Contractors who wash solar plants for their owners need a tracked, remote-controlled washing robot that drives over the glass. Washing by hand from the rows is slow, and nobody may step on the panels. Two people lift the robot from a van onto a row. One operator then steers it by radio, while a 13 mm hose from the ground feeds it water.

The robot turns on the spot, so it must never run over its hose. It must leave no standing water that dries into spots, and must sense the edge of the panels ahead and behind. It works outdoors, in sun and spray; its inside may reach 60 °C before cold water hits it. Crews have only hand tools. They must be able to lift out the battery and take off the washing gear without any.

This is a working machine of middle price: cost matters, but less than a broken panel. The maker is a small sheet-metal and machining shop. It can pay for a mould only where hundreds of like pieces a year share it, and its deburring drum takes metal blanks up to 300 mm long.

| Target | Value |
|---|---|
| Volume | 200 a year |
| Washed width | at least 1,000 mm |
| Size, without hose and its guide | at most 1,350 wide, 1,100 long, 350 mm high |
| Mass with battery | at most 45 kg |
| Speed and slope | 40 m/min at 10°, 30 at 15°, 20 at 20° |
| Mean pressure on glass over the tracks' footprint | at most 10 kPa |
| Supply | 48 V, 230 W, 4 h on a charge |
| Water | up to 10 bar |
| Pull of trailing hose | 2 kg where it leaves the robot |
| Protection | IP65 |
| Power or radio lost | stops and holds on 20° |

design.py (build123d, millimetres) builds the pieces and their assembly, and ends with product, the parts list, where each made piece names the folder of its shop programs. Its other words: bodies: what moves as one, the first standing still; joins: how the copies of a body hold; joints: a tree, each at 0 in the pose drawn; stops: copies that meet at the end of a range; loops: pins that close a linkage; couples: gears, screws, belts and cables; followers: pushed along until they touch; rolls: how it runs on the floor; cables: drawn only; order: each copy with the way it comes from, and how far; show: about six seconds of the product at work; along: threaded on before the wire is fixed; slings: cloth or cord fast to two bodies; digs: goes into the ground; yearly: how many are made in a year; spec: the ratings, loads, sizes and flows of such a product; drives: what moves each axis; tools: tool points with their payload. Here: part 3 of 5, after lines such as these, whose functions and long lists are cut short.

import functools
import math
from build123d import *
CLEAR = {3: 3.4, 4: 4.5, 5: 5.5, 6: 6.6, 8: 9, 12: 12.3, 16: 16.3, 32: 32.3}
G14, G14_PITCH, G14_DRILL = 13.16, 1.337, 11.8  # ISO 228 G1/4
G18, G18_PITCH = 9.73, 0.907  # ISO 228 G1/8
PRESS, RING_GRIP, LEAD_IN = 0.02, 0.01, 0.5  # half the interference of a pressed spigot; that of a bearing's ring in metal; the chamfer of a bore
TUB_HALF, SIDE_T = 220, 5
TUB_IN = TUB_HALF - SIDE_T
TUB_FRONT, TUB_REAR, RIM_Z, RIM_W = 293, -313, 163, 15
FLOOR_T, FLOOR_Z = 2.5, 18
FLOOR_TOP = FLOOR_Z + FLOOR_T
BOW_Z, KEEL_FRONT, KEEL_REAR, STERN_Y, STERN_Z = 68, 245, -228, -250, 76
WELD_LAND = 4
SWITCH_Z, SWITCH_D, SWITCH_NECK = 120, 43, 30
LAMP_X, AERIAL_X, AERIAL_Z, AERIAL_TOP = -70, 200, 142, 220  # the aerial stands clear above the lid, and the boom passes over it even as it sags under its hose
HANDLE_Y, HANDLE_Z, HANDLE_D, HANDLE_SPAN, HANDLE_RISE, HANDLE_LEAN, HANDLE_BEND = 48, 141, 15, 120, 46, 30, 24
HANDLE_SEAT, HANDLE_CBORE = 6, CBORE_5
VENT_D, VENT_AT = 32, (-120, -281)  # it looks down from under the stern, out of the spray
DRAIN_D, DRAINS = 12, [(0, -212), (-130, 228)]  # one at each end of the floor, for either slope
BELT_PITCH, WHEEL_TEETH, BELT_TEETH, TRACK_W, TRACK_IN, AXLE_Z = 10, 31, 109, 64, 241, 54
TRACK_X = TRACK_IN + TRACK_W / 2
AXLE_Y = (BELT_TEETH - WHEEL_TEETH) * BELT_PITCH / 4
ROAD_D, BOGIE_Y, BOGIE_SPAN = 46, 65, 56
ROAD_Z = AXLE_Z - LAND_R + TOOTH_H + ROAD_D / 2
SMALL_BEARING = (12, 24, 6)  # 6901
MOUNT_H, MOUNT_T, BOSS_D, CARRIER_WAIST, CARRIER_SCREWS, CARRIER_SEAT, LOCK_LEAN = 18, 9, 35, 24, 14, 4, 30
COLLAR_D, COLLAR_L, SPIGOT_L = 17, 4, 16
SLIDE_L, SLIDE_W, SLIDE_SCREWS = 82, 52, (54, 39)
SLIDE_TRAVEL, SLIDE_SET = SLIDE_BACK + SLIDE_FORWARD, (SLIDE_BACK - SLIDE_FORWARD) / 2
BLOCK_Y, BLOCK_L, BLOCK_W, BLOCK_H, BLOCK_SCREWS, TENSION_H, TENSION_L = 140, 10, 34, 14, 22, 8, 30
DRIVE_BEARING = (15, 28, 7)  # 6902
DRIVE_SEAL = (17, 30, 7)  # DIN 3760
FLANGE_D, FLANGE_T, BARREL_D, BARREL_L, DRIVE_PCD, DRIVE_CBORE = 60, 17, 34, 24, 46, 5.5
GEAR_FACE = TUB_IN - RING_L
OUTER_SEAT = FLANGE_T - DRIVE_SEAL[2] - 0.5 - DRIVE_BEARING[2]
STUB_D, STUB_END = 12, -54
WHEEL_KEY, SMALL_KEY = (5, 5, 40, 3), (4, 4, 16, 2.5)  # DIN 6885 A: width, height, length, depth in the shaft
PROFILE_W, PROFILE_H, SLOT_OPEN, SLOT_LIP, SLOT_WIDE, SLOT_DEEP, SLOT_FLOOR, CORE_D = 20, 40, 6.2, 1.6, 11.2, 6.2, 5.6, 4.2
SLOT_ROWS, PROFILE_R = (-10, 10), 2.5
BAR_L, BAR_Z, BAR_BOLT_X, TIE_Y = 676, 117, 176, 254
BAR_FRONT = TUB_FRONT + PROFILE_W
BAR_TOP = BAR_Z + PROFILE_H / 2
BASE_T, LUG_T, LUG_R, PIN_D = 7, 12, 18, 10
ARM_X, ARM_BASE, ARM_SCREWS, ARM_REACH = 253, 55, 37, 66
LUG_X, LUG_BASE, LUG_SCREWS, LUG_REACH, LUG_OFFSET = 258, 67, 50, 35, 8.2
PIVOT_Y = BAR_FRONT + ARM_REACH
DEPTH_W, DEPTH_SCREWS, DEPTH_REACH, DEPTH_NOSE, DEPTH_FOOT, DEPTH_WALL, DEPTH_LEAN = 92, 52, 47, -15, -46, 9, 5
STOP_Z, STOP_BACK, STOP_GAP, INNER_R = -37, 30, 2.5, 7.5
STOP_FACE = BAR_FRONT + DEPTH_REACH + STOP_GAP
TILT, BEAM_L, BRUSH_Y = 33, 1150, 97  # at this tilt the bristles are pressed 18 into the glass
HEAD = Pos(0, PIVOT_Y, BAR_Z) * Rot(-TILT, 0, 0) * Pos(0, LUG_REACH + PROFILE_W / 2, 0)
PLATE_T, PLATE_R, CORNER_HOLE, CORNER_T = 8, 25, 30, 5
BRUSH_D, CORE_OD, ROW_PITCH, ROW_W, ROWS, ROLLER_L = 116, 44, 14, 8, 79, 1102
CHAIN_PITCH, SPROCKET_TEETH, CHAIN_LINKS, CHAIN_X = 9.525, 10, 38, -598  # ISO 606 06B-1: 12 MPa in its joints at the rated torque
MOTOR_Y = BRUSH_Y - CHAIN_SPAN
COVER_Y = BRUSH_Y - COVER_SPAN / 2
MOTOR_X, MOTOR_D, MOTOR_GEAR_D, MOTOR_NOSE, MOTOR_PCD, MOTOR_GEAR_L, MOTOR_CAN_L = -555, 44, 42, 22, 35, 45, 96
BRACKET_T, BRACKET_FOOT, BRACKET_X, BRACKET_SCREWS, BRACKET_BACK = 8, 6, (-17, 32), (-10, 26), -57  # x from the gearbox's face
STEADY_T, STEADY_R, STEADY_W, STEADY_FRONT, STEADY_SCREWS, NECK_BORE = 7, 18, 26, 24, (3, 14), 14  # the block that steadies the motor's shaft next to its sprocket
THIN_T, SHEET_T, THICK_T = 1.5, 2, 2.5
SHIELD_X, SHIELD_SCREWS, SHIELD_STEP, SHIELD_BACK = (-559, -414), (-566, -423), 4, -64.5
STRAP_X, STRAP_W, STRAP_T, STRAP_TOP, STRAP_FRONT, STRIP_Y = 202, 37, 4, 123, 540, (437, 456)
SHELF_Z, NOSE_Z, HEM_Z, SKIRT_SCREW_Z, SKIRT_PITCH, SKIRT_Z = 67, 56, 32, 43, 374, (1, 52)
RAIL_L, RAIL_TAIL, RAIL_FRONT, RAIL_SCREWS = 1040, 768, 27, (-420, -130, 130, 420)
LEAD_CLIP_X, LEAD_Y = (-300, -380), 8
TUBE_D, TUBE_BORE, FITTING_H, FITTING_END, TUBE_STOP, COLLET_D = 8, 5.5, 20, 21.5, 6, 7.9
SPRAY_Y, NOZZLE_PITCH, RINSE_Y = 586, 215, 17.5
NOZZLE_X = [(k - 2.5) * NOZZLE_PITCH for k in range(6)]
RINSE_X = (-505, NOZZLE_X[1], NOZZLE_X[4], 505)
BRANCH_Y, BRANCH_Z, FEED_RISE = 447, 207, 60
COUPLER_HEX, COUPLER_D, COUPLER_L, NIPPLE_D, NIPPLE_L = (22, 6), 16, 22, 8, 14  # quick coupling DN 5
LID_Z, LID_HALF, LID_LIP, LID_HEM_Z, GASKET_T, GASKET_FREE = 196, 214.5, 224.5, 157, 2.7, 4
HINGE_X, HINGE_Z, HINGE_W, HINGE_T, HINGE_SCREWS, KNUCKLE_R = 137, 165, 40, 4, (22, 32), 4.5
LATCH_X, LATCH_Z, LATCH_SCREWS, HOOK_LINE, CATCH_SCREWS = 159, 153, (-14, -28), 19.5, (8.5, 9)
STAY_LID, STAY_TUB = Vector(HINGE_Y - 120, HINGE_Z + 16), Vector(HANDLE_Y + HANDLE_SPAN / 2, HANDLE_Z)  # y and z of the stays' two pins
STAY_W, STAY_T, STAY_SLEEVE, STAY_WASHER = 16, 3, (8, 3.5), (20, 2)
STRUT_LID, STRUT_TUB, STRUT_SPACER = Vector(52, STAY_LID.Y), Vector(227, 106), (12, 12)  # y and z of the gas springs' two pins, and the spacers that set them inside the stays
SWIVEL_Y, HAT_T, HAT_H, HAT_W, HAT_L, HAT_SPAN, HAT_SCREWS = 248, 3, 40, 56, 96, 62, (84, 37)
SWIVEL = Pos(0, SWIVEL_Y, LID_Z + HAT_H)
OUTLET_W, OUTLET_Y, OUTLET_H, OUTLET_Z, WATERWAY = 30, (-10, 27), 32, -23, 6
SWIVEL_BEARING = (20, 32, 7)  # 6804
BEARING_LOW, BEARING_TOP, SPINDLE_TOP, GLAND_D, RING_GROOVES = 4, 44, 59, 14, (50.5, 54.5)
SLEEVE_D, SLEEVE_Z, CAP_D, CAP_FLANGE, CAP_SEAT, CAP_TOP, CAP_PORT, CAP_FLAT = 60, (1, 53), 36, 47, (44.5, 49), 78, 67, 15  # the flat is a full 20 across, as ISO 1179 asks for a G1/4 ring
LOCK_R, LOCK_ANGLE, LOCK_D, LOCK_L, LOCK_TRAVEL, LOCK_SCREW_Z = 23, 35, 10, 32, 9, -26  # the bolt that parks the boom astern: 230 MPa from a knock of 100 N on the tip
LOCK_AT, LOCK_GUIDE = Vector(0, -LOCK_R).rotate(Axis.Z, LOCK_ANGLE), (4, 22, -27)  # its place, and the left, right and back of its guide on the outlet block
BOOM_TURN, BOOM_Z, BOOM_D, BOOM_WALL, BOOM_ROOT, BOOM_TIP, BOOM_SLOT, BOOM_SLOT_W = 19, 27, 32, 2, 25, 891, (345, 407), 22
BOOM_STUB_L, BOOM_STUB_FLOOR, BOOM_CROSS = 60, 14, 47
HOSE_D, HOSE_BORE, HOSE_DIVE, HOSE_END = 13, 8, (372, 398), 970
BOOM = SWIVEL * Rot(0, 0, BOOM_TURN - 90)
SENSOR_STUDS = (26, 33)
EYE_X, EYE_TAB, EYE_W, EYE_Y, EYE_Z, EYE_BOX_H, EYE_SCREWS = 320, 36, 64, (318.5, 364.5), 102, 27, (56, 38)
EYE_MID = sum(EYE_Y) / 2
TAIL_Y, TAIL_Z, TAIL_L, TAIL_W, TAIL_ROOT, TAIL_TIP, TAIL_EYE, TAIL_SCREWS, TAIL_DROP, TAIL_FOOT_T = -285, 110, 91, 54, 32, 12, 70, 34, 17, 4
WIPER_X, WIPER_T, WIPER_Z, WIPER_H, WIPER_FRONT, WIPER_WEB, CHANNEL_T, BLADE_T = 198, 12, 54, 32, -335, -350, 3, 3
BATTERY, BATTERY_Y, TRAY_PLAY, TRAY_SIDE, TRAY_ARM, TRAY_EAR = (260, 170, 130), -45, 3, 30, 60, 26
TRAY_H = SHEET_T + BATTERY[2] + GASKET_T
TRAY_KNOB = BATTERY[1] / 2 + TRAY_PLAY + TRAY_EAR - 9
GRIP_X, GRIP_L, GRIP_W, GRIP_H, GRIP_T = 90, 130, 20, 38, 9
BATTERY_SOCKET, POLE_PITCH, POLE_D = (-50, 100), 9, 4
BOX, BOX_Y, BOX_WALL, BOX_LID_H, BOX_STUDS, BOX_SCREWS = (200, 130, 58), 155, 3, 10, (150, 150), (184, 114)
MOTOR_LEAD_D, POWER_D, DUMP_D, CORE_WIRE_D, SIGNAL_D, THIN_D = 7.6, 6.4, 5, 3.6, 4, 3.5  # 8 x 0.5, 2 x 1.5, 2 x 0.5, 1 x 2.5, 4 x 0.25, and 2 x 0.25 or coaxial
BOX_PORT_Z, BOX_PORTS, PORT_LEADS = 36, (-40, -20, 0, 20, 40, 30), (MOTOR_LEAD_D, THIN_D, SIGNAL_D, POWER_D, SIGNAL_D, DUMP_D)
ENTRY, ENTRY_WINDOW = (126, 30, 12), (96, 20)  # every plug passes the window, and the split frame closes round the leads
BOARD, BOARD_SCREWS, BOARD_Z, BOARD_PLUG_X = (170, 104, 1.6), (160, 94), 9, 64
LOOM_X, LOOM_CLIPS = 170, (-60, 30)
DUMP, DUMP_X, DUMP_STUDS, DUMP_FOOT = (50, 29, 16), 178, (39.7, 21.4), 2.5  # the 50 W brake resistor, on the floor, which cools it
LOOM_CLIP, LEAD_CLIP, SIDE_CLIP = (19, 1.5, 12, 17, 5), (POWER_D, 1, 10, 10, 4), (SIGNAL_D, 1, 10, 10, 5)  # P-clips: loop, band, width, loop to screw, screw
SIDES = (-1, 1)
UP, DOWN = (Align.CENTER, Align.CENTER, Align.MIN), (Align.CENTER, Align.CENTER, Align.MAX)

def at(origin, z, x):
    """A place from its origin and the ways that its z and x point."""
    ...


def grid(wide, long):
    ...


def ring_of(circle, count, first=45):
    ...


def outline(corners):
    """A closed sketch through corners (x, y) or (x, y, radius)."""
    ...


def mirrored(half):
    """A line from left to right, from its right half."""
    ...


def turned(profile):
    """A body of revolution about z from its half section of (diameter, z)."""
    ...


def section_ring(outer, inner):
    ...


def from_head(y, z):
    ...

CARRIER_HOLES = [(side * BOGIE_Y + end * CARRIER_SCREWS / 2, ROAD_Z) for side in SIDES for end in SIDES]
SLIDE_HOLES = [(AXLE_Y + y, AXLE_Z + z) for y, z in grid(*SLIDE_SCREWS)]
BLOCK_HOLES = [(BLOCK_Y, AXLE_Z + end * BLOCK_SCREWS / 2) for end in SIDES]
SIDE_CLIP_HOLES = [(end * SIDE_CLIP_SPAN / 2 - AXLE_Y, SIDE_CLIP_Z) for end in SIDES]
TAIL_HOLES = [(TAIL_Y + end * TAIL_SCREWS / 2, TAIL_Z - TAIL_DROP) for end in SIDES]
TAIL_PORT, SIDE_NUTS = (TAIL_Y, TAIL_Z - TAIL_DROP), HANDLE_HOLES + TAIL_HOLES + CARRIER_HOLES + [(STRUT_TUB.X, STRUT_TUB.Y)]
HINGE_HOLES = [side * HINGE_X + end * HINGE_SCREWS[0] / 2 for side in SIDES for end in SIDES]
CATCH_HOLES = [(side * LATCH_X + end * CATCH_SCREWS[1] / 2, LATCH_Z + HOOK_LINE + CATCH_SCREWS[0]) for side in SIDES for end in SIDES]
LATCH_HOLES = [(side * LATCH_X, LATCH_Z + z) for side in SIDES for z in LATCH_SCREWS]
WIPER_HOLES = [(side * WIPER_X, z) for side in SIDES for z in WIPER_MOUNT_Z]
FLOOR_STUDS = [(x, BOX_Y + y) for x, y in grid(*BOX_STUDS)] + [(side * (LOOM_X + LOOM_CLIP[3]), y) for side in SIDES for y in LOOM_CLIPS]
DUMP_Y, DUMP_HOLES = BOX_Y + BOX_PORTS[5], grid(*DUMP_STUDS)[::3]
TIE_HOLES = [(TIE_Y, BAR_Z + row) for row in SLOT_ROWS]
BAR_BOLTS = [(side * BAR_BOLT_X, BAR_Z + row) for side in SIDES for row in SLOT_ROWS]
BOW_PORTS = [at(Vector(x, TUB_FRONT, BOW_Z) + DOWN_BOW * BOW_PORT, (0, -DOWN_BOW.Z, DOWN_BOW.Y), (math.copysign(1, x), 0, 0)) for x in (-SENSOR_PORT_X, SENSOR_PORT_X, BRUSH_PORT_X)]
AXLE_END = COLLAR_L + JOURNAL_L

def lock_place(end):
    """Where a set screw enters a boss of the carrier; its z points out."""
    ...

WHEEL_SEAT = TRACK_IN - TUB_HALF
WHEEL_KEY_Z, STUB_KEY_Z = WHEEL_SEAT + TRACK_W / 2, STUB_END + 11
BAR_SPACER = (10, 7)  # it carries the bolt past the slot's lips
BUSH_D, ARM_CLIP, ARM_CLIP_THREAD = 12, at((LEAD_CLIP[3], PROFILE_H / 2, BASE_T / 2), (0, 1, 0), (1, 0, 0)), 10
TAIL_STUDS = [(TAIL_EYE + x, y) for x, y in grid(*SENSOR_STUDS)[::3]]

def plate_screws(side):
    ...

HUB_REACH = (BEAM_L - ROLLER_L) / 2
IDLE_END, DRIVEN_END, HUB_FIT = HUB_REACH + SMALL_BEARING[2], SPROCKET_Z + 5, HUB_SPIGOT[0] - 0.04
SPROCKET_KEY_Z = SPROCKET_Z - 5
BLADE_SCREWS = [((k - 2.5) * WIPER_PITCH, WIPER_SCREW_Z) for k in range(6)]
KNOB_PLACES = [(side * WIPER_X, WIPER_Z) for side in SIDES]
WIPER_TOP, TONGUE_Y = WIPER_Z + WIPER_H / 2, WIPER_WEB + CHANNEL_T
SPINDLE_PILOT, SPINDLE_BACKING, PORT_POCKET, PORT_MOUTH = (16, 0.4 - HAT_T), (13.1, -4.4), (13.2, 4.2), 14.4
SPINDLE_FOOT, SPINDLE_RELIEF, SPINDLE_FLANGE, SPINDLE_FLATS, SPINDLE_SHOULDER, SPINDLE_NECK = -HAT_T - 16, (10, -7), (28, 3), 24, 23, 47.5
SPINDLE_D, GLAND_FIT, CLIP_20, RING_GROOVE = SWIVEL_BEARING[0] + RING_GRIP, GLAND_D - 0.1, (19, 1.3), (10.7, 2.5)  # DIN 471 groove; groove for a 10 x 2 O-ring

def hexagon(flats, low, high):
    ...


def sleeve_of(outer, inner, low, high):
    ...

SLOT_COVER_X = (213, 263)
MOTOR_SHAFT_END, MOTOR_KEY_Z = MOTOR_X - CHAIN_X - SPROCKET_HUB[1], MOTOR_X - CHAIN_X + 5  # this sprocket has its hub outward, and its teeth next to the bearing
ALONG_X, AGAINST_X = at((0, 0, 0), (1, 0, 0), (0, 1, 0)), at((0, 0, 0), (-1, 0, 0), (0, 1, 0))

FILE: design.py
LATCH_PIVOT, BAIL_PIVOT, LEVER_W, BAIL_W, BAIL_WIRE, CATCH_T = (0, 0, 7), (-6, 0, 5), 16, 24, 2.5, 4.5


def make_latch_base():
    """x points to the catch; screws come from behind the wall into its two tapped bosses."""
    wide = LEVER_W - 2.4
    with BuildPart() as base:
        extrude(Plane.XZ * outline([(-34, 0), (4, 0), (4, 11, 3.9), (-4, 11, 3.9), (-4, 1), (-34, 1)]), amount=wide / 2, both=True)
        with Locations((0, 0, 1)):
            Box(10, wide - 2, 12, align=UP, mode=Mode.SUBTRACT)
        with Locations(*[(x, 0) for x in LATCH_SCREWS]):
            Cylinder(4, 5, align=UP)
            Hole(2)
        with Locations(Location(LATCH_PIVOT, (90, 0, 0))):
            Cylinder(1.5, LEVER_W + 1)
    return base.part


def make_latch_lever():
    with BuildPart() as lever:
        extrude(Plane.XZ * outline([(5.4, 12.5, 5), (-32, 12.5), (-38, 14), (-38, 13), (-31, 10.5), (-9, 1.8), (5.4, 1.8, 5)]), amount=LEVER_W / 2, both=True)
        extrude(Plane.XZ * outline([(7, 0), (7, 13), (-2, 13), (-2, 11.5), (-32, 11.5), (-36, 0)]), amount=LEVER_W / 2 - 1, both=True, mode=Mode.SUBTRACT)
        for place, diameter in ((LATCH_PIVOT, 3.1), (BAIL_PIVOT, BAIL_WIRE + 0.1)):
            with Locations(Location(place, (90, 0, 0))):
                Hole(diameter / 2)
    return lever.part


def make_latch_bail():
    x, z, y, end = BAIL_PIVOT[0], BAIL_PIVOT[2], (BAIL_W - BAIL_WIRE) / 2, HOOK_LINE + BAIL_WIRE / 2
    with BuildPart() as bail:
        with BuildLine() as path:
            FilletPolyline((x, 1 - LEVER_W / 2, z), (x, -y, z), (end, -y, CATCH_T + BAIL_WIRE / 2), (end, y, CATCH_T + BAIL_WIRE / 2), (x, y, z), (x, LEVER_W / 2 - 1, z), radius=2)
        with BuildSketch(Plane(path.wire() @ 0, z_dir=path.wire() % 0)):
            Circle(BAIL_WIRE / 2)
        sweep(path=path.wire())
    return bail.part

def make_latch_catch():
    """The bail lies on its back and bears on its hook at x = 0, whose lip keeps it in until the lever is open; screws come from behind into its two tapped holes."""
    with BuildPart() as catch:
        with BuildSketch():
            with Locations((7.5, 0)):
                RectangleRounded(19, BAIL_W - 2 * BAIL_WIRE - 1, 1.5)
            with Locations(*[(CATCH_SCREWS[0], side * CATCH_SCREWS[1] / 2) for side in SIDES]):
                Circle(2, mode=Mode.SUBTRACT)
        extrude(amount=CATCH_T)
        extrude(Plane.XZ * outline([(-2, 0), (0, 0), (0, 6.7), (0.6, 7.2), (2, 7.2), (2, 8.2), (0.5, 9.5), (-2, 9.5)]), amount=5, both=True)
    return catch.part


def star_knob(across, stud):
    with BuildPart() as knob:
        with BuildSketch(Plane.XY.offset(10)):
            Circle(across / 2)
            with PolarLocations(across / 2 + 2.5, 8, 22.5):
                Circle(4.5, mode=Mode.SUBTRACT)
        extrude(amount=10)
        chamfer(knob.edges().group_by(Axis.Z)[-1], 0.8)
        Cylinder(9, 10, align=UP)
        Cylinder(3, stud, align=DOWN)
    return knob.part


# ---------------------------------------------------------------- electrics

def make_cable_entry():
    """A split frame with a slit grommet for each lead."""
    with BuildPart() as frame:
        with BuildSketch():
            RectangleRounded(*ENTRY[:2], 4)
            with GridLocations(BOX_SCREWS[1], 0, 2, 1):
                Circle(CLEAR[4] / 2, mode=Mode.SUBTRACT)
            for along, diameter in zip(BOX_PORTS, PORT_LEADS):
                with Locations((along, 0)):
                    Circle(diameter / 2 + 0.1, mode=Mode.SUBTRACT)
        extrude(amount=ENTRY[2])
    return frame.part


def panel_nut(thread, flats):
    with BuildPart() as nut:
        add(hexagon(flats, 0, 4))
        Hole(thread / 2)
    return nut.part


def make_entry_plug():
    return turned([(0, -ENTRY[2]), (DUMP_D + 0.4, 1 - ENTRY[2]), (DUMP_D + 0.4, 0), (8, 0), (8, 1.5), (0, 1.5)])


def make_brake_resistor():
    """It lies along x on its two feet; its lead leaves the end at -x."""
    long, wide, high = DUMP
    half = 6.5
    fins = [corner for z in (5, 8, 11) for corner in ((half, z), (half - 1, z), (half - 1, z + 1.5), (half, z + 1.5))]
    with BuildPart() as resistor:
        extrude(Plane.YZ * outline(mirrored([(half - 1, high), (half, high - 1), *fins[::-1], (half, 0)])), amount=long / 2, both=True)
        with BuildSketch():
            for x, y in DUMP_HOLES:
                with Locations((math.copysign(long / 2 - 5, x), math.copysign(wide / 4, y))):
                    RectangleRounded(10, wide / 2, 1)
            with Locations(*DUMP_HOLES):
                Circle(CLEAR[3] / 2, mode=Mode.SUBTRACT)
        extrude(amount=DUMP_FOOT)
    return resistor.part


VENT_THREAD, DRAIN_THREAD, DRAIN_NUT = 10, 10, 6.5


def make_vent():
    """Its flange lies on the wall at z = 0. Its membrane breathes through the slots in its cap, and bursts if the battery gasses."""
    bore, flange = VENT_D - 6, VENT_D + 6
    with BuildPart() as vent:
        add(turned([(bore, -VENT_THREAD), (VENT_D, -VENT_THREAD), (VENT_D, 0), (flange, 0), (flange, 13), (flange - 2, 14), (0, 14), (0, 12), (bore, 12), (bore, 5), (0, 5), (0, 4), (bore, 4)]))
        with PolarLocations(flange / 2, 8):
            with Locations((0, 0, 8.5)):
                Box(flange - bore + 2, 7, 5, mode=Mode.SUBTRACT)
    return vent.part


def make_drain():
    """Its flat head lies under the floor at z = 0. Water comes in by the cross hole, and leaves past a flap that opens outward only."""
    with BuildPart() as drain:
        add(hexagon(17, 0, WELD_LAND))
        Cylinder(DRAIN_D / 2, DRAIN_THREAD, align=DOWN)
        with Locations((0, 0, -FLOOR_T - 1.5)):
            Cylinder(1.5, DRAIN_D, rotation=(0, 90, 0), mode=Mode.SUBTRACT)
        for low, high in ((-FLOOR_T - 3.5, 1), (2, WELD_LAND)):
            add(turned([(0, low), (6, low), (6, high), (0, high)]), mode=Mode.SUBTRACT)
    return drain.part


def make_drain_nut():
    """Its castles stand on the floor, and let the water through to the drain."""
    with BuildPart() as nut:
        add(hexagon(17, 0, DRAIN_NUT))
        Hole(DRAIN_D / 2)
        with PolarLocations(0, 3, angular_range=180):
            Box(22, 3, 3, align=UP, mode=Mode.SUBTRACT)
    return nut.part


SOCKET_BACK, SOCKET_NECK, SOCKET_FLOOR = 12, 11, 4
PLUG_AXIS, PLUG_REACH, PLUG_END = 24, 22, 36


def socket(plug, neck):
    """It comes through the wall from inside with its lead on; its flange lies on the wall at z = 0."""
    return turned([(0, -SOCKET_BACK), (neck - 2, -SOCKET_BACK), (neck - 2, -3), (neck + 5, -3), (neck + 5, 0), (neck, 0), (neck, SOCKET_NECK), (plug, SOCKET_NECK), (plug, SOCKET_FLOOR), (0, SOCKET_FLOOR)])


def plug_contacts(size, angled):
    with BuildPart() as contacts:
        add(turned([(0, SOCKET_FLOOR), *[(0.45 * size, z) for z in (SOCKET_FLOOR, PLUG_AXIS + 2.5 if angled else PLUG_END)], (0, PLUG_AXIS + 2.5 if angled else PLUG_END)]))
        if angled:
            with Locations(at((0, 0, PLUG_AXIS), (1, 0, 0), (0, 1, 0))):
                Cylinder(size / 6, PLUG_REACH, align=UP)
    return contacts.part


def plug(size, angled):
    """With its knurled coupling screw. The lead of an angled one leaves along x."""
    ring, end = SOCKET_NECK + 0.5, PLUG_AXIS + size / 2 if angled else PLUG_END
    with BuildPart() as body:
        add(turned([(0, SOCKET_FLOOR + 1), (size, SOCKET_FLOOR + 1), (size, ring), (size + 3, ring), (size + 3, ring + 7), (size + 2, ring + 7), (size + 2, end - 2), (size - 1, end), (0, end)]))
        if angled:
            with Locations(at((0, 0, PLUG_AXIS), (1, 0, 0), (0, 1, 0))):
                Cylinder(size / 4 + 1.5, PLUG_REACH, align=UP)
        add(plug_contacts(size, angled), mode=Mode.SUBTRACT)
    return body.part


def p_clip(loop, band, wide, reach, screw):
    """Its loop lies along y about x = 0; its two tabs lie toward +x."""
    with BuildPart() as clip:
        with BuildSketch(Plane.XZ):
            with Locations((0, loop / 2 + band)):
                Circle(loop / 2 + band)
            Rectangle(reach + wide / 2, 2 * band, align=(Align.MIN, Align.MIN))
            with Locations((0, loop / 2 + band)):
                Circle(loop / 2, mode=Mode.SUBTRACT)
        extrude(amount=wide / 2, both=True)
        with Locations((reach, 0)):
            Hole(screw / 2 + 0.15)
    return clip.part


def make_lamp():
    return turned([(0, -22), (12, -22), (12, 0), (15, 0), (15, 1), (12, 2), (0, 2)])


AERIAL_OUT = 12


def make_aerial():
    """Its stud passes the wall along z, and its whip stands along y."""
    whip = AERIAL_TOP - AERIAL_Z
    with BuildPart() as aerial:
        add(turned([(0, -10), (12, -10), (12, 0), (17, 0), (17, 4), (13, 5), (13, AERIAL_OUT + 4), (9, AERIAL_OUT + 6), (0, AERIAL_OUT + 6)]))
        with Locations(at((0, 0, AERIAL_OUT), (0, 1, 0), (1, 0, 0))):
            add(turned([(0, 0), (10, 0), (8, whip - 2), (5, whip), (0, whip)]))
    return aerial.part


def make_switch_body():
    return turned([(0, -42), (SWITCH_NECK - 2, -42), (SWITCH_NECK - 2, -12), (SWITCH_NECK, -12), (SWITCH_NECK, 0), (SWITCH_D, 0), (SWITCH_D, 4), (8.1, 4), (8.1, -8), (0, -8)])


def make_switch_knob():
    with BuildPart() as knob:
        add(turned([(0, -7.9), (8, -7.9), (8, 4.1), (SWITCH_D - 1, 4.1), (SWITCH_D - 1, 7), (0, 7)]))
        with BuildSketch(Plane.XY.offset(7)):
            RectangleRounded(SWITCH_D - 2, 11, 4)
        extrude(amount=8)
    return knob.part


def make_edge_sensor():
    """A potted ultrasonic module that hangs from z = 0 and looks down."""
    with BuildPart() as sensor:
        with BuildSketch():
            RectangleRounded(SENSOR_STUDS[0] + 7, SENSOR_STUDS[1] + 7, 3)
            with Locations(*grid(*SENSOR_STUDS)):
                Circle(CLEAR[3] / 2, mode=Mode.SUBTRACT)
        extrude(amount=-3)
        add(turned([(0, 0), (28, 0), (28, -21), (18, -21), (18, -26), (14, -26), (14, -25), (0, -25)]))
    return sensor.part


POLES, POLE_REACH = [(side * POLE_PITCH / 2, 0) for side in SIDES], 18


def make_battery():
    with BuildPart() as battery:
        Box(*BATTERY, align=UP)
        fillet(battery.edges(), 5)
        with BuildSketch(*[Plane.YZ.offset(side * GRIP_X) for side in SIDES]):  # two carrying handles
            with Locations((0, BATTERY[2])):
                RectangleRounded(GRIP_L, 2 * GRIP_H, 2 * GRIP_T)
                RectangleRounded(GRIP_L - 2 * GRIP_T, 2 * (GRIP_H - GRIP_T), GRIP_T, mode=Mode.SUBTRACT)
        extrude(amount=GRIP_W / 2, both=True)
        with Locations(at((BATTERY[0] / 2, *BATTERY_SOCKET), (1, 0, 0), (0, 1, 0))):
            Box(18, 10, 10, align=DOWN, mode=Mode.SUBTRACT)  # keyed socket
            with Locations(*POLES):
                Hole(POLE_D / 2, POLE_REACH)
    return battery.part


def make_battery_plug():
    with BuildPart() as plug:
        Box(18, 10, 9, align=DOWN)
        Box(26, 16, POLE_REACH, align=UP)
        with Locations(*POLES):
            Hole(POLE_D / 2)
    return plug.part


def make_battery_contact():
    return turned([(0, -POLE_REACH), (POLE_D, -POLE_REACH), (POLE_D, POLE_REACH), (0, POLE_REACH)])


ENTRIES = [at((side * BOX[0] / 2, 0, BOX_PORT_Z), (side, 0, 0), (0, 1, 0)) for side in SIDES]
ENTRY_SCREWS, ENTRY_THREAD = [entry * Pos(end * BOX_SCREWS[1] / 2, 0) for entry in ENTRIES for end in SIDES], 10


def make_control_box():
    with BuildPart() as box:
        with BuildSketch():
            RectangleRounded(*BOX[:2], 6)
        extrude(amount=BOX[2])
        with BuildSketch():
            RectangleRounded(BOX_STUDS[0] + 20, BOX_STUDS[1] + 14, 5)
            with Locations(*grid(*BOX_STUDS)):
                Circle(CLEAR[5] / 2, mode=Mode.SUBTRACT)
        extrude(amount=BOX_WALL)
        with BuildSketch(Plane.XY.offset(BOX_WALL)):
            RectangleRounded(BOX[0] - 2 * BOX_WALL, BOX[1] - 2 * BOX_WALL, 3)
            with Locations(*grid(BOX_SCREWS[0] + 2, BOX_SCREWS[1] + 2)):
                RectangleRounded(11, 11, 4, mode=Mode.SUBTRACT)
        extrude(amount=BOX[2], mode=Mode.SUBTRACT)
        with Locations(*grid(*BOARD_SCREWS)):
            Cylinder(3.5, BOARD_Z, align=UP)
        with Locations(*[(x, y, BOARD_Z) for x, y in grid(*BOARD_SCREWS)]):
            Hole(1.5, 6)
        with Locations(*[(x, y, BOX[2]) for x, y in grid(*BOX_SCREWS)]):
            Hole(2, 11)
        with Locations(*ENTRIES):
            Box(*ENTRY_WINDOW, BOX_WALL, align=DOWN, mode=Mode.SUBTRACT)
        with Locations(*ENTRY_SCREWS):
            Hole(2, ENTRY_THREAD)
    return box.part


def make_control_box_lid():
    with BuildPart() as lid:
        with BuildSketch():
            RectangleRounded(*BOX[:2], 6)
        extrude(amount=BOX_LID_H)
        with BuildSketch():
            RectangleRounded(BOX[0] - 2 * BOX_WALL, BOX[1] - 2 * BOX_WALL, 3)
            with Locations(*grid(BOX_SCREWS[0] + 2, BOX_SCREWS[1] + 2)):
                RectangleRounded(13, 13, 4, mode=Mode.SUBTRACT)
        extrude(amount=BOX_LID_H - BOX_WALL, mode=Mode.SUBTRACT)
        with Locations(*[(x, y, BOX_LID_H) for x, y in grid(*BOX_SCREWS)]):
            CounterBoreHole(CLEAR[4] / 2, 3.8, 4)
    return lid.part


# ---------------------------------------------------------------- water

STUD_HEX, STUD_L = 8, 8


def fitting(mouths, stem):
    """The body of a push-in fitting about the origin, with a mouth along the z of each place, and a stem down to its threaded stud."""
    with BuildPart() as body:
        Sphere(5.4)
        with Locations(*mouths):
            add(turned([(0, 0), (11, 0), (11, 7), (14, 8), (14, FITTING_END - 3), (13, FITTING_END - 2.5), (0, FITTING_END - 2.5)]))
        if stem:
            Cylinder(5.6, FITTING_H - STUD_HEX, align=DOWN)
        with Locations(*mouths):
            add(turned([(0, -2), (TUBE_BORE, -2), (TUBE_BORE, TUBE_STOP), (COLLET_D, TUBE_STOP), (COLLET_D, FITTING_END), (0, FITTING_END)]), mode=Mode.SUBTRACT)
        if stem:
            Cylinder(TUBE_BORE / 2 - 0.2, FITTING_H, align=DOWN, mode=Mode.SUBTRACT)
    return body.part


def fitting_metal(mouths, stem):
    """Its release collars, and its G1/8 stud."""
    with BuildPart() as metal:
        with Locations(*mouths):
            add(sleeve_of(12.5, TUBE_D + 0.2, FITTING_END - 2.5, FITTING_END))
        if stem:
            add(hexagon(14, -FITTING_H, STUD_HEX - FITTING_H))
            add(sleeve_of(G18, 1, -FITTING_H - STUD_L, -FITTING_H))
            add(turned([(0, -FITTING_H - STUD_L), (TUBE_BORE, -FITTING_H - STUD_L), (TUBE_BORE, -8), (0, -8)]), mode=Mode.SUBTRACT)
    return metal.part


THROUGH, CORNER, UNION = [ALONG_X, AGAINST_X], [ALONG_X], [ALONG_X, AGAINST_X, Location()]


def make_nozzle():
    with BuildPart() as nozzle:
        add(hexagon(13, -9, 0))
        add(turned([(0, -9), (9, -9), (8, -13), (0, -13)]))
        add(turned([(0, 0), (G18, 0), (G18, -7.5), (5, -7.5), (5, -10), (1.4, -11), (1.4, -13), (0, -13)]), mode=Mode.SUBTRACT)
        with Locations((0, 0, -13)):
            Box(10, 1, 2, mode=Mode.SUBTRACT)  # the slit that spreads the fan along the brush
    return nozzle.part


def make_rinse_nozzle():
    """Its tongue turns the fan 75 degrees toward +y: into the brush, and away from the edge sensors behind it."""
    with BuildPart() as nozzle:
        add(hexagon(13, -9, 0))
        Cylinder(4.5, 17, align=DOWN)
        add(turned([(0, 0), (G18, 0), (G18, -7.5), (5, -7.5), (5, -9), (1.4, -10), (1.4, -13), (0, -13)]), mode=Mode.SUBTRACT)
        extrude(Plane.YZ * outline([(-1.5, -11.5), (5, -11.5), (5, -13.5 - 6.5 * math.tan(math.radians(15))), (-1.5, -13.5)]), amount=5, both=True, mode=Mode.SUBTRACT)
    return nozzle.part


NIPPLE_TIP, FEED_COLLAR, FEED_TAIL = COUPLER_L - NIPPLE_L, COUPLER_L + 2.5, 11


def make_outlet_fitting():
    """The socket of the quick coupling, with its sleeve; its balls and its O-ring are not drawn"""
    flats, high = COUPLER_HEX
    with BuildPart() as body:
        add(turned([(0, -7), (G14 - 1.6, -7), (G14, -6.2), (G14, 0), (COUPLER_D - 2, 0), (COUPLER_D - 2, high + 3), (COUPLER_D, high + 3), (COUPLER_D, COUPLER_L - 1), (COUPLER_D - 2, COUPLER_L), (0, COUPLER_L)]))
        add(hexagon(flats, 0, high))
        add(turned([(0, -7), (WATERWAY, -7), (WATERWAY, NIPPLE_TIP), (NIPPLE_D, NIPPLE_TIP), (NIPPLE_D, COUPLER_L), (0, COUPLER_L)]), mode=Mode.SUBTRACT)
    return body.part


def make_feed_plug():
    """It stands in the socket, whose face on the outlet block is z = 0."""
    barbs = [p for k in (3, 7) for p in ((TUBE_BORE, FEED_COLLAR + k), (TUBE_BORE + 0.7, FEED_COLLAR + k))]
    return turned([(5, NIPPLE_TIP), (NIPPLE_D, NIPPLE_TIP), (NIPPLE_D, COUPLER_L + 0.5), (10, COUPLER_L + 0.5), (10, FEED_COLLAR), (TUBE_BORE, FEED_COLLAR), *barbs,
                   (TUBE_BORE - 0.2, FEED_COLLAR + FEED_TAIL), (4.5, FEED_COLLAR + FEED_TAIL), (4.5, FEED_COLLAR), (5, COUPLER_L)])


def make_feed_ferrule():
    return sleeve_of(TUBE_D + 1.5, TUBE_D - 0.3, FEED_COLLAR, FEED_COLLAR + FEED_TAIL - 2)


BARB_HEX, BARB_L = 6, 22


def make_hose_barb():
    barbs = [p for k in range(4) for p in ((HOSE_BORE, BARB_HEX + 6 + 4 * k), (HOSE_BORE + 1, BARB_HEX + 6 + 4 * k))]
    with BuildPart() as barb:
        add(turned([(0, -8), (G14 - 1.6, -8), (G14, -7.2), (G14, 0), (HOSE_BORE, 0), *barbs, (HOSE_BORE - 0.4, BARB_HEX + BARB_L), (0, BARB_HEX + BARB_L)]))
        add(hexagon(17, 0, BARB_HEX))
        Hole(3)
    return barb.part


def make_hose_ferrule():
    return sleeve_of(HOSE_D + 2.5, HOSE_D - 0.4, BARB_HEX, BARB_HEX + 13)


def hose(points, radius, outer, inner):
    with BuildPart() as tube:
        with BuildLine() as path:
            FilletPolyline(*points, radius=radius)
        sweep(Plane(path.wire() @ 0, z_dir=path.wire() % 0) * section_ring(outer, inner), path=path.wire())
    return tube.part


def make_boom_cap():
    """It guides the hose out of the boom's end at z = 0."""
    spigot = BOOM_D - 2 * BOOM_WALL + 0.6
    return turned([(HOSE_D + 4, -14), (spigot - 1.5, -14), (spigot, -12), (spigot, 0), (BOOM_D, 0), (BOOM_D - 1, 1.5), (HOSE_D + 5, 1.5), (HOSE_D + 0.5, -3), (HOSE_D + 0.5, -9)])


def make_supply_hose():
    return hose([(CAP_FLAT + BARB_HEX, 0, CAP_PORT), (HOSE_DIVE[0], 0, CAP_PORT), (HOSE_DIVE[1], 0, BOOM_Z), (HOSE_END, 0, BOOM_Z)], 22, HOSE_D, HOSE_BORE)


OUTLET = (0, SWIVEL_Y + OUTLET_Y[1], LID_Z + HAT_H + OUTLET_Z)
SPRAY_Z = SHELF_Z + FITTING_H
FEED_WAY = Vector(0, -math.cos(math.radians(FEED_RISE)), math.sin(math.radians(FEED_RISE)))
RINSE_AXIS = FITTING_H - PROFILE_H / 2


def make_feed_tube():
    start, end = OUTLET[1] + FEED_COLLAR, BRANCH_Y - TUBE_STOP
    return hose([(0, start, OUTLET[2]), (0, start + 30, OUTLET[2]), (0, end - 35, BRANCH_Z), (0, end, BRANCH_Z)], 400, TUBE_D, TUBE_BORE)


def make_hood_hose():
    tee = Vector(0, SPRAY_Y, SPRAY_Z)
    return hose([(0, BRANCH_Y + TUBE_STOP, BRANCH_Z), tee + FEED_WAY * ((BRANCH_Z - SPRAY_Z) / FEED_WAY.Z), tee + FEED_WAY * TUBE_STOP], 80, TUBE_D, TUBE_BORE)


def make_rinse_hose():
    tee, way = Vector(0, *from_head(RINSE_Y, RINSE_AXIS)), Vector(0, math.sin(math.radians(TILT)), math.cos(math.radians(TILT)))
    return hose([(0, BRANCH_Y, BRANCH_Z - TUBE_STOP), tee + way * ((BRANCH_Y - tee.Y) / way.Y), tee + way * TUBE_STOP], 22, TUBE_D, TUBE_BORE)


def o_ring(seat):
    with BuildPart() as ring:
        Torus(seat / 2 + 1, 1)
    return ring.part


# ---------------------------------------------------------------- where each copy stands

def outward(side, x, y, z, first=(0, 1, 0)):
    """A place on the left (-1) or right (1) whose z points away from the middle."""
    return at((side * x, y, z), (side, 0, 0), first)


def inward(side, x, y, z):
    return at((side * x, y, z), (-side, 0, 0), (0, 1, 0))


def forward(x, y, z):
    return at((x, y, z), (0, 1, 0), (1, 0, 0))


def astern(x, y, z):
    return at((x, y, z), (0, -1, 0), (1, 0, 0))


def under(x, y, z):
    return at((x, y, z), (0, 0, -1), (1, 0, 0))


def lifted(places, by):
    return [place * Pos(0, 0, by) for place in places]


def flipped(places, by=0):
    return [place * Pos(0, 0, by) * Rot(180, 0, 0) for place in places]


def patterned(places, points, z=0):
    return [place * Pos(x, y, z) for place in places for x, y in points]


UPRIGHT = (0, 0, 1)
SLOT_PITCH = SLOT_ROWS[1] - SLOT_ROWS[0]
DRIVES = [outward(side, TUB_HALF, -AXLE_Y, AXLE_Z, UPRIGHT) for side in SIDES]
GEARS = lifted(DRIVES, GEAR_FACE - TUB_HALF)
SLIDES = [outward(side, TUB_HALF, AXLE_Y, AXLE_Z) for side in SIDES]
BLOCKS = [outward(side, TUB_HALF, BLOCK_Y, AXLE_Z) for side in SIDES]
CARRIERS = [outward(side, TUB_HALF, end * BOGIE_Y, ROAD_Z, (0, side, 0)) for side in SIDES for end in SIDES]
ROAD_YS = sorted(a * BOGIE_Y + b * BOGIE_SPAN / 2 for a in SIDES for b in SIDES)
AXLES = [outward(side, TUB_HALF + MOUNT_H, y, ROAD_Z) for side in SIDES for y in ROAD_YS] + [outward(side, TUB_HALF + MOUNT_H, AXLE_Y, AXLE_Z, UPRIGHT) for side in SIDES]
WHEELS = lifted(AXLES, TRACK_X - TUB_HALF - MOUNT_H)
WHEEL_BEARINGS = [axle * Pos(0, 0, z) for axle in AXLES for z in (COLLAR_L, AXLE_END - SMALL_BEARING[2])]
DRIVE_BEARINGS = [drive * Pos(0, 0, z) for drive in DRIVES for z in (-BARREL_L, OUTER_SEAT)]
HANDLES = [outward(side, TUB_HALF, HANDLE_Y, HANDLE_Z) for side in SIDES]
TIE_SEATS = [outward(side, TUB_HALF, y, z) for side in SIDES for y, z in TIE_HOLES]
TENSION_SCREWS = [astern(side * (TUB_HALF + TENSION_H), AXLE_Y + SLIDE_SET - SLIDE_L / 2 - TENSION_L, AXLE_Z) for side in SIDES]

ARMS = [forward(side * ARM_X, BAR_FRONT, BAR_Z) for side in SIDES]
EYES = [Pos(side * EYE_X, 0, 0) for side in SIDES]
EYE_SHELVES = [Pos(side * EYE_X, EYE_MID, EYE_Z - THICK_T) for side in SIDES]
TAILS = [at((side * TUB_HALF, TAIL_Y, TAIL_Z), UPRIGHT, (side, 0, 0)) for side in SIDES]
STOP_SCREW = astern(0, STOP_FACE - 30, BAR_Z + STOP_Z)
STAY_WAY = Vector(0, *tuple((STAY_TUB - STAY_LID).normalized())[:2])
STAY_PINS = [inward(side, LID_HALF - THIN_T, pin.X, pin.Y) for pin in (STAY_LID, STAY_TUB) for side in SIDES]  # on the lid's walls, then on the nuts of the handles' front screws
STAYS = [at(pin.position, (-side, 0, 0), STAY_WAY) * Pos(0, 0, STAY_WASHER[1] + (STAY_SLEEVE[1] - STAY_T) / 2) for side, pin in zip(SIDES, STAY_PINS)]
STRUT_WAY = Vector(0, *tuple((STRUT_TUB - STRUT_LID).normalized())[:2])
STRUT_PINS = [inward(side, LID_HALF - THIN_T, pin.X, pin.Y) for pin in (STRUT_LID, STRUT_TUB) for side in SIDES]
SLEEVE_SEATS = lifted(STAY_PINS, STAY_WASHER[1]) + lifted(STRUT_PINS, STAY_WASHER[1] + STRUT_SPACER[1])
STRUT_EYES = [at(seat.position, (-side, 0, 0), STRUT_WAY * way) * Pos(0, 0, STAY_SLEEVE[1] / 2) for seat, side, way in zip(SLEEVE_SEATS[4:], 2 * SIDES, (1, 1, -1, -1))]
HINGES = [Pos(side * HINGE_X, TUB_FRONT, HINGE_Z) for side in SIDES]
LATCHES = [at((side * LATCH_X, TUB_REAR, LATCH_Z), (0, -1, 0), UPRIGHT) for side in SIDES]
BOW_SOCKETS, TAIL_SOCKETS = lifted(BOW_PORTS, -FLOOR_T), [outward(side, TUB_IN, *TAIL_PORT) for side in SIDES]
SIDE_CLIPS = [at((side * TUB_IN, y, z + SIDE_CLIP[3]), (-side, 0, 0), (0, 0, -1)) for side in SIDES for y, z in SIDE_CLIP_HOLES]
CLIPS = [at((side * LOOM_X, y, FLOOR_TOP), UPRIGHT, (side, 0, 0)) for side in SIDES for y in LOOM_CLIPS]
LAMP, AERIAL, SWITCH = astern(LAMP_X, TUB_REAR, SWITCH_Z), astern(AERIAL_X, TUB_REAR, AERIAL_Z), astern(0, TUB_REAR, SWITCH_Z)
TRAY, CONTROL = Pos(0, BATTERY_Y, FLOOR_TOP), Pos(0, BOX_Y, FLOOR_TOP)
RESISTOR = Pos(DUMP_X, DUMP_Y, FLOOR_TOP)
BATTERY_PLUG = TRAY * Pos(0, 0, SHEET_T) * at((BATTERY[0] / 2, *BATTERY_SOCKET), (1, 0, 0), (0, 1, 0))

LUGS = [HEAD * at((side * LUG_X, -PROFILE_W / 2, 0), (0, -1, 0), (side, 0, 0)) for side in SIDES]
PINS = [outward(side, LUG_X + LUG_OFFSET + LUG_T / 2, PIVOT_Y, BAR_Z) for side in SIDES]
PLATES = [HEAD * at((side * BEAM_L / 2, 0, 0), (side, 0, 0), (0, side, 0)) for side in SIDES]
CORNERS = [HEAD * at((side * BEAM_L / 2, PROFILE_W / 2, SLOT_ROWS[1]), (0, 0, side), (side, 0, 0)) for side in SIDES]
LEAD_CLIPS = [HEAD * at((x, LEAD_Y, -PROFILE_H / 2 - THICK_T), (0, 0, -1), (0, 1, 0)) for x in LEAD_CLIP_X]
ARM_CLIPS = [ARMS[0] * ARM_CLIP * Pos(-LEAD_CLIP[3], 0)]
ROLLER = HEAD * outward(1, 0, BRUSH_Y, 0, UPRIGHT)
HUBS = [HEAD * outward(side, ROLLER_L / 2, BRUSH_Y, 0, UPRIGHT) for side in SIDES]
MOTOR = HEAD * outward(-1, -MOTOR_X, MOTOR_Y, 0, UPRIGHT)
STEADY = PLATES[0] * Pos(-MOTOR_Y, 0, PLATE_T)
STEADY_SEATS = patterned(PLATES[:1], [(-y, 0) for y in STEADY_SCREWS], PLATE_T + STEADY_T)
SPROCKETS = [HEAD * at((CHAIN_X, y, 0), (hub, 0, 0), UPRIGHT) for hub, y in zip(SIDES, (BRUSH_Y, MOTOR_Y))]
COVER = HEAD * outward(-1, BEAM_L / 2 + PLATE_T, COVER_Y, 0, (0, -1, 0))
SPRAY = [at((x, SPRAY_Y, SPRAY_Z), UPRIGHT, (1 if x < 0 else -1, 0, 0)) for x in NOZZLE_X]
RINSE = [HEAD * at((x, RINSE_Y, RINSE_AXIS), UPRIGHT, (1 if x < 0 else -1, 0, 0)) for x in RINSE_X]
UNIONS = [at((0, SPRAY_Y, SPRAY_Z), FEED_WAY, (1, 0, 0)), HEAD * Pos(0, RINSE_Y, RINSE_AXIS), at((0, BRANCH_Y, BRANCH_Z), (0, 0, -1), (0, 1, 0))]
BARB = BOOM * outward(1, CAP_FLAT, 0, CAP_PORT)
BOOM_LOCK = SWIVEL * Pos(LOCK_AT)
BOOM_STUB = BOOM * outward(1, BOOM_ROOT, 0, BOOM_Z, UPRIGHT)
BOOM_BOLT = BOOM * Pos(BOOM_ROOT + BOOM_CROSS, 0, BOOM_Z + BOOM_D / 2)
SWIVEL_BEARINGS = [SWIVEL * Pos(0, 0, z) for z in (BEARING_LOW, BEARING_TOP - SWIVEL_BEARING[2])]
STRIP_FACE = WIPER_WEB - BLADE_T - SHEET_T

# Seats on the faces of the two profiles: z points out of the slot, x runs along it
SLOT_SEATS = {
    "Arm screw": (BASE_T + 1, patterned(ARMS, grid(ARM_SCREWS, SLOT_PITCH))),
    "Depth bracket screw": (BASE_T + 1, patterned([forward(0, BAR_FRONT, BAR_Z)], grid(DEPTH_SCREWS, SLOT_PITCH))),
    "Sensor bracket screw": (THICK_T + 1, [p for side in SIDES for p in (Pos(side * EYE_X, TUB_FRONT + PROFILE_W / 2, BAR_TOP), forward(side * EYE_X, BAR_FRONT, BAR_Z + SLOT_ROWS[1]))]),
    "Lug screw": (BASE_T + 1, patterned(LUGS, grid(LUG_SCREWS, SLOT_PITCH))),
    "Stop bracket screw": (BASE_T + 1, patterned([HEAD * astern(0, -PROFILE_W / 2, 0)], grid(DEPTH_SCREWS, SLOT_PITCH))),
    "Carrier strap screw": (STRAP_T + 1, patterned([HEAD * astern(0, -PROFILE_W / 2, 0)], grid(2 * STRAP_X, SLOT_PITCH))),
    "Motor bracket screw": (BRACKET_FOOT + 1, [HEAD * under(MOTOR_X + x, 0, -PROFILE_H / 2) for x in BRACKET_SCREWS]),
    "Corner screw": (CORNER_T, [HEAD * forward(side * (BEAM_L / 2 - CORNER_HOLE), PROFILE_W / 2, SLOT_ROWS[1]) for side in SIDES]),
    "Motor cover screw": (THIN_T + 1, [HEAD * Pos(x, 0, PROFILE_H / 2) for x in SHIELD_SCREWS]),
    "Rinse rail screw": (THICK_T, [HEAD * under(x, 0, -PROFILE_H / 2) for x in RAIL_SCREWS]),
}
BAR_SEATS = [seat for _, seats in list(SLOT_SEATS.values())[:3] for seat in seats]
BEAM_SEATS = [seat for _, seats in list(SLOT_SEATS.values())[3:] for seat in seats]

PLACES = {name: lifted(seats, thickness) for name, (thickness, seats) in SLOT_SEATS.items()} | {
    **{f"{use} washer": lifted(SLOT_SEATS[f"{use} screw"][1], BASE_T) for use in ("Arm", "Depth bracket", "Lug", "Stop bracket")},
    # tub
    "Floor": [Location()],
    "Side plate": [outward(1, x, 0, 0) for x in (-TUB_HALF, TUB_IN)],
    "Battery tray": [TRAY],
    "Side plate nut": [inward(side, TUB_IN, y, z) for side in SIDES for y, z in SIDE_NUTS],
    "Slide nut": [inward(side, TUB_IN, y, z) for side in SIDES for y, z in SLIDE_HOLES],
    "Crossbar nut": [astern(x, TUB_FRONT - FLOOR_T, z) for x, z in BAR_BOLTS],
    "Wall hinge nut": [astern(x, TUB_FRONT - FLOOR_T, HINGE_Z - HINGE_SCREWS[1] / 2) for x in HINGE_HOLES],
    "Tray nut": [TRAY * under(0, end * TRAY_KNOB, TRAY_H - SHEET_T) for end in SIDES],
    "Floor stud": [Pos(x, y, FLOOR_Z) for x, y in FLOOR_STUDS],
    "Vent": [under(*VENT_AT, STERN_Z)],
    "Vent nut": [Pos(*VENT_AT, STERN_Z + FLOOR_T)],
    "Drain": [under(x, y, FLOOR_Z) for x, y in DRAINS],
    "Drain nut": [Pos(x, y, FLOOR_TOP) for x, y in DRAINS],
    "Lid gasket": [Pos(0, (TUB_FRONT + TUB_REAR) / 2, RIM_Z)],
    "Cross tie": [Pos(0, TIE_Y, BAR_Z)],
    "Tie washer": TIE_SEATS,
    "Tie screw": lifted(TIE_SEATS, 1),
    "Handle": HANDLES,
    "Handle screw": patterned(HANDLES, [(-HANDLE_SPAN / 2, 0)], HANDLE_SEAT),
    "Long handle screw": patterned(HANDLES, [(HANDLE_SPAN / 2, 0)], HANDLE_SEAT),
    # running gear
    "Wheel carrier": CARRIERS,
    "Carrier screw": [outward(side, TUB_HALF + CARRIER_SEAT, y, z) for side in SIDES for y, z in CARRIER_HOLES],
    "Axle set screw": [carrier * lock_place(end) * Pos(0, 0, 10 + SMALL_BEARING[0] / 2 + PRESS - BOSS_D / 2) for carrier in CARRIERS for end in SIDES],
    "Idler slide": SLIDES,
    "Slide washer": [outward(side, TUB_HALF + MOUNT_T, y, z) for side in SIDES for y, z in SLIDE_HOLES],
    "Slide screw": [outward(side, TUB_HALF + MOUNT_T + 1.6, y, z) for side in SIDES for y, z in SLIDE_HOLES],
    "Tension block": BLOCKS,
    "Block screw": [inward(side, TUB_IN, y, z) for side in SIDES for y, z in BLOCK_HOLES],
    "Tension screw": TENSION_SCREWS,
    "Tension nut": [astern(side * (TUB_HALF + TENSION_H), BLOCK_Y - BLOCK_L / 2, AXLE_Z) for side in SIDES],
    "Axle": AXLES,
    "Road wheel": WHEELS[:8],
    "Idler wheel": WHEELS[8:],
    "Wheel sleeve": WHEELS,
    "Wheel spacer": lifted(AXLES, COLLAR_L + SMALL_BEARING[2]),
    "Wheel bearing inner": WHEEL_BEARINGS,
    "Wheel bearing outer": WHEEL_BEARINGS,
    "Hub washer": lifted(AXLES, AXLE_END) + lifted(DRIVES, WHEEL_SEAT + TRACK_W) + lifted(HUBS[1:], IDLE_END),
    "Hub screw": lifted(AXLES, AXLE_END + 1.6) + lifted(DRIVES, WHEEL_SEAT + TRACK_W + 1.6) + lifted(HUBS[1:], IDLE_END + 1.6),
    "Track belt": [outward(1, side * TRACK_X, 0, AXLE_Z) for side in SIDES],
    "Track tread": [outward(1, side * TRACK_X, 0, AXLE_Z) for side in SIDES],
    # track drives
    "Drive housing": DRIVES,
    "Drive shaft": DRIVES,
    "Drive bearing inner": DRIVE_BEARINGS,
    "Drive bearing outer": DRIVE_BEARINGS,
    "Shaft seal": lifted(DRIVES, FLANGE_T - DRIVE_SEAL[2]),
    "Shaft circlip": lifted(DRIVES, -BARREL_L - 1),
    "Wheel key": [drive * Pos(DRIVE_BEARING[0] / 2 - WHEEL_KEY[3], 0, WHEEL_KEY_Z) for drive in DRIVES],
    "Small key": [place * Pos(STUB_D / 2 - SMALL_KEY[3], 0, z) for place, z in ((DRIVES[0], STUB_KEY_Z), (DRIVES[1], STUB_KEY_Z), (HUBS[0], SPROCKET_KEY_Z), (MOTOR, MOTOR_KEY_Z))],
    "Drive wheel": lifted(DRIVES, TRACK_X - TUB_HALF),
    "Motor ring": GEARS,
    "Drive screw": patterned(DRIVES, ring_of(DRIVE_PCD, 4), FLANGE_T - DRIVE_CBORE),
    **{name: GEARS for name in ("Track gearbox", "Track output", "Track motor", "Track brake", "Track encoder")},
    # crossbar and sensors
    "Crossbar": [Pos(0, TUB_FRONT + PROFILE_W / 2, BAR_Z)],
    "Crossbar cap": [outward(side, BAR_L / 2, TUB_FRONT + PROFILE_W / 2, BAR_Z) for side in SIDES],
    "Crossbar bolt": [forward(x, BAR_FRONT, z) for x, z in BAR_BOLTS],
    "Crossbar spacer": [forward(x, BAR_FRONT - BAR_SPACER[1], z) for x, z in BAR_BOLTS],
    "Slot cover": [under(side * sum(SLOT_COVER_X) / 2, TUB_FRONT + PROFILE_W / 2, BAR_Z - PROFILE_H / 2) for side in SIDES],
    "Crossbar slot nut": lifted(BAR_SEATS, -SLOT_LIP),
    "Pivot arm": ARMS,
    "Pivot bush": [outward(side, ARM_X + LUG_T / 2, PIVOT_Y, BAR_Z) for side in SIDES],
    "Depth bracket": [Pos(0, BAR_FRONT, BAR_Z)],
    "Stop screw": [STOP_SCREW],
    "Stop nut": [astern(0, BAR_FRONT + STOP_BACK, BAR_Z + STOP_Z)],
    "Front sensor bracket": EYES,
    "Sensor bracket washer": lifted(SLOT_SEATS["Sensor bracket screw"][1], THICK_T),
    "Sensor box": EYE_SHELVES,
    "Sensor box screw": patterned(EYE_SHELVES, grid(*EYE_SCREWS), THICK_T),
    "Rear sensor bracket": TAILS,
    "Rear sensor foot": [outward(side, TUB_HALF, TAIL_Y, TAIL_Z, (0, side, 0)) for side in SIDES],
    "Rear bracket screw": [outward(side, TUB_HALF + TAIL_FOOT_T, y, z) for side in SIDES for y, z in TAIL_HOLES],
    "Edge sensor": EYE_SHELVES + [tail * Pos(TAIL_EYE, 0, -SHEET_T) for tail in TAILS],
    "Front sensor stud": flipped(patterned(EYE_SHELVES, grid(*SENSOR_STUDS)), THICK_T),
    "Rear sensor stud": flipped(patterned(TAILS, TAIL_STUDS)),
    "Sensor nut": flipped(patterned(EYE_SHELVES, grid(*SENSOR_STUDS)), -3) + flipped(patterned(TAILS, TAIL_STUDS), -SHEET_T - 3),
    # squeegee
    "Squeegee bracket": [outward(1, side * WIPER_X - WIPER_T / 2, 0, 0) for side in SIDES],
    "Squeegee bracket screw": [forward(x, TUB_REAR + FLOOR_T, z) for x, z in WIPER_HOLES],
    "Squeegee rail": [Location()],
    "Blade": [astern(0, WIPER_WEB, 0)],
    "Blade strip": [astern(0, WIPER_WEB - BLADE_T, 0)],
    "Blade screw": [forward(x, TONGUE_Y, z) for x, z in BLADE_SCREWS],
    "Blade nut": [astern(x, STRIP_FACE, z) for x, z in BLADE_SCREWS],
    "Knob": [astern(x, STRIP_FACE, z) for x, z in KNOB_PLACES],
    # electrics
    "Cable entry": [CONTROL * entry for entry in ENTRIES],
    "Entry screw": lifted([CONTROL * place for place in ENTRY_SCREWS], ENTRY[2]),
    "Entry plug": [CONTROL * ENTRIES[0] * Pos(BOX_PORTS[5], 0, ENTRY[2])],
    "Brake resistor": [RESISTOR],
    "Resistor stud": patterned([RESISTOR], DUMP_HOLES, -FLOOR_T),
    "Resistor nut": patterned([RESISTOR], DUMP_HOLES, DUMP_FOOT),
    "Panel nut": BOW_PORTS[:2] + lifted(TAIL_SOCKETS, SIDE_T) + flipped([LAMP, AERIAL], -FLOOR_T),
    "Sensor socket": BOW_SOCKETS[:2] + TAIL_SOCKETS,
    **{name: BOW_SOCKETS[:2] for name in ("Front sensor plug", "Front plug contacts")},
    **{name: TAIL_SOCKETS for name in ("Rear sensor plug", "Rear plug contacts")},
    **{name: BOW_SOCKETS[2:] for name in ("Brush socket", "Brush plug", "Brush plug contacts")},
    "Brush socket nut": BOW_PORTS[2:],
    "Side clip": SIDE_CLIPS,
    "Side clip screw": [outward(side, TUB_HALF, y, z) for side in SIDES for y, z in SIDE_CLIP_HOLES],
    "Side clip nut": patterned(SIDE_CLIPS, [(SIDE_CLIP[3], 0)], 2 * SIDE_CLIP[1]),
    "Cable clip": CLIPS,
    "Lamp": [LAMP],
    "Aerial": [AERIAL],
    "Main switch": [SWITCH],
    "Switch knob": [SWITCH],
    "Switch nut": flipped([SWITCH], -FLOOR_T),
    "Control box": [CONTROL],
    "Floor nut": [Pos(x, y, FLOOR_TOP + BOX_WALL) for x, y in FLOOR_STUDS],
    "Control board": lifted([CONTROL], BOARD_Z),
    "Board screw": patterned([CONTROL], grid(*BOARD_SCREWS), BOARD_Z + BOARD[2]),
    "Control box lid": lifted([CONTROL], BOX[2]),
    "Box lid screw": patterned([CONTROL], grid(*BOX_SCREWS), BOX[2] + BOX_LID_H - 4),
    "Battery": lifted([TRAY], SHEET_T),
    "Battery plug": [BATTERY_PLUG],
    "Battery contact": patterned([BATTERY_PLUG], POLES),
    "Battery bar": lifted([TRAY], TRAY_H),
    "Battery knob": [TRAY * Pos(0, end * TRAY_KNOB, TRAY_H + SIDE_T) for end in SIDES],
    "Battery pad": lifted([TRAY], TRAY_H - GASKET_FREE),
    # lid
    "Lid": [Location()],
    "Lid front": [Pos(0, TUB_FRONT, 0)],
    "Lid back": [Pos(0, TUB_REAR, 0) * Rot(0, 0, 180)],
    "Lid stiffener": [Pos(0, SWIVEL_Y, LID_Z - THIN_T)],
    "Stiffener nut": flipped(patterned([Pos(0, SWIVEL_Y, LID_Z - THIN_T - SHEET_T)], grid(*HAT_SCREWS))),
    "Lid nut": [astern(x, TUB_FRONT - THIN_T, HINGE_Z + HINGE_SCREWS[1] / 2) for x in HINGE_HOLES],
    "Lid stay": STAYS,
    "Stay stud": lifted(STAY_PINS[:2], -THIN_T),
    "Gas spring": STRUT_EYES[:2],
    "Gas spring rod": STRUT_EYES[2:],
    "Strut stud": lifted(STRUT_PINS[:2], -THIN_T),
    "Strut screw": [outward(side, TUB_HALF, STRUT_TUB.X, STRUT_TUB.Y) for side in SIDES],
    "Strut spacer": lifted(STRUT_PINS, STAY_WASHER[1]),
    "Penny washer": STAY_PINS + STRUT_PINS,
    "Stay sleeve": SLEEVE_SEATS,
    "Stay washer": lifted(SLEEVE_SEATS, STAY_SLEEVE[1]),
    "Stay nut": lifted(SLEEVE_SEATS, STAY_SLEEVE[1] + 1.2),
    "Wall leaf": HINGES,
    "Lid leaf": HINGES,
    "Wall leaf screw": [forward(x, TUB_FRONT + HINGE_T, HINGE_Z - HINGE_SCREWS[1] / 2) for x in HINGE_HOLES],
    "Lid leaf screw": [forward(x, TUB_FRONT + HINGE_T, HINGE_Z + HINGE_SCREWS[1] / 2) for x in HINGE_HOLES],
    **{name: LATCHES for name in ("Latch base", "Latch lever", "Latch bail")},
    "Latch screw": [forward(x, TUB_REAR + FLOOR_T, z) for x, z in LATCH_HOLES],
    "Latch catch": [latch * Pos(HOOK_LINE, 0, 0) for latch in LATCHES],
    "Catch screw": [forward(x, TUB_REAR + THIN_T, z) for x, z in CATCH_HOLES],
    # swivel and boom
    "Swivel hat": [SWIVEL],
    "Hat screw": patterned([SWIVEL], grid(*HAT_SCREWS), HAT_T - HAT_H),
    "Outlet block": lifted([SWIVEL], -HAT_T),
    **{name: [forward(*OUTLET)] for name in ("Outlet fitting", "Feed plug", "Feed ferrule")},
    "Spindle": [SWIVEL],
    "Swivel bearing inner": SWIVEL_BEARINGS,
    "Swivel bearing outer": SWIVEL_BEARINGS,
    "Spindle circlip": lifted([SWIVEL], BEARING_TOP),
    "O-ring": [SWIVEL * Pos(0, 0, z + RING_GROOVE[1] / 2) for z in RING_GROOVES],
    "Port O-ring": lifted([SWIVEL], (SPINDLE_BACKING[1] + SPINDLE_RELIEF[1]) / 2),
    "Boom lock pin": [BOOM_LOCK],
    "Lock screw": [SWIVEL * astern(LOCK_AT.X, LOCK_GUIDE[2], LOCK_SCREW_Z)],
    "Swivel sleeve": [BOOM],
    "Swivel cap": [BOOM],
    "Cap ring": lifted([BOOM], CAP_SEAT[1]),
    "Hose barb": [BARB],
    "Hose ferrule": [BARB],
    "Supply hose": [BOOM],
    "Boom stub": [BOOM_STUB],
    "Stub screw": lifted([BOOM_STUB], BOOM_STUB_FLOOR),
    "Boom": lifted([BOOM], BOOM_Z),
    "Boom cap": [BOOM * outward(1, BOOM_TIP, 0, BOOM_Z)],
    "Boom bolt": [BOOM_BOLT],
    "Boom nut": flipped([BOOM_BOLT], -BOOM_D),
    # head
    "Beam": [HEAD],
    "Beam slot nut": lifted(BEAM_SEATS, -SLOT_LIP),
    "Pivot lug": LUGS,
    "Spring pin body": PINS,
    "Spring pin": PINS,
    "Stop bracket": [HEAD],
    "Corner bracket": CORNERS,
    "Left end plate": PLATES[:1],
    "Right end plate": PLATES[1:],
    "End plate screw": [plate * Pos(x, y, PLATE_T - 0.1) for side, plate in zip(SIDES, PLATES) for x, y in plate_screws(side)],
    "Corner nut": [plate * Pos(*plate_screws(side)[2], -CORNER_T) * Rot(180, 0, 0) for side, plate in zip(SIDES, PLATES)],
    "Brush bearing inner": lifted(HUBS, HUB_REACH),
    "Brush bearing outer": lifted(HUBS, HUB_REACH),
    "Roller core": [ROLLER],
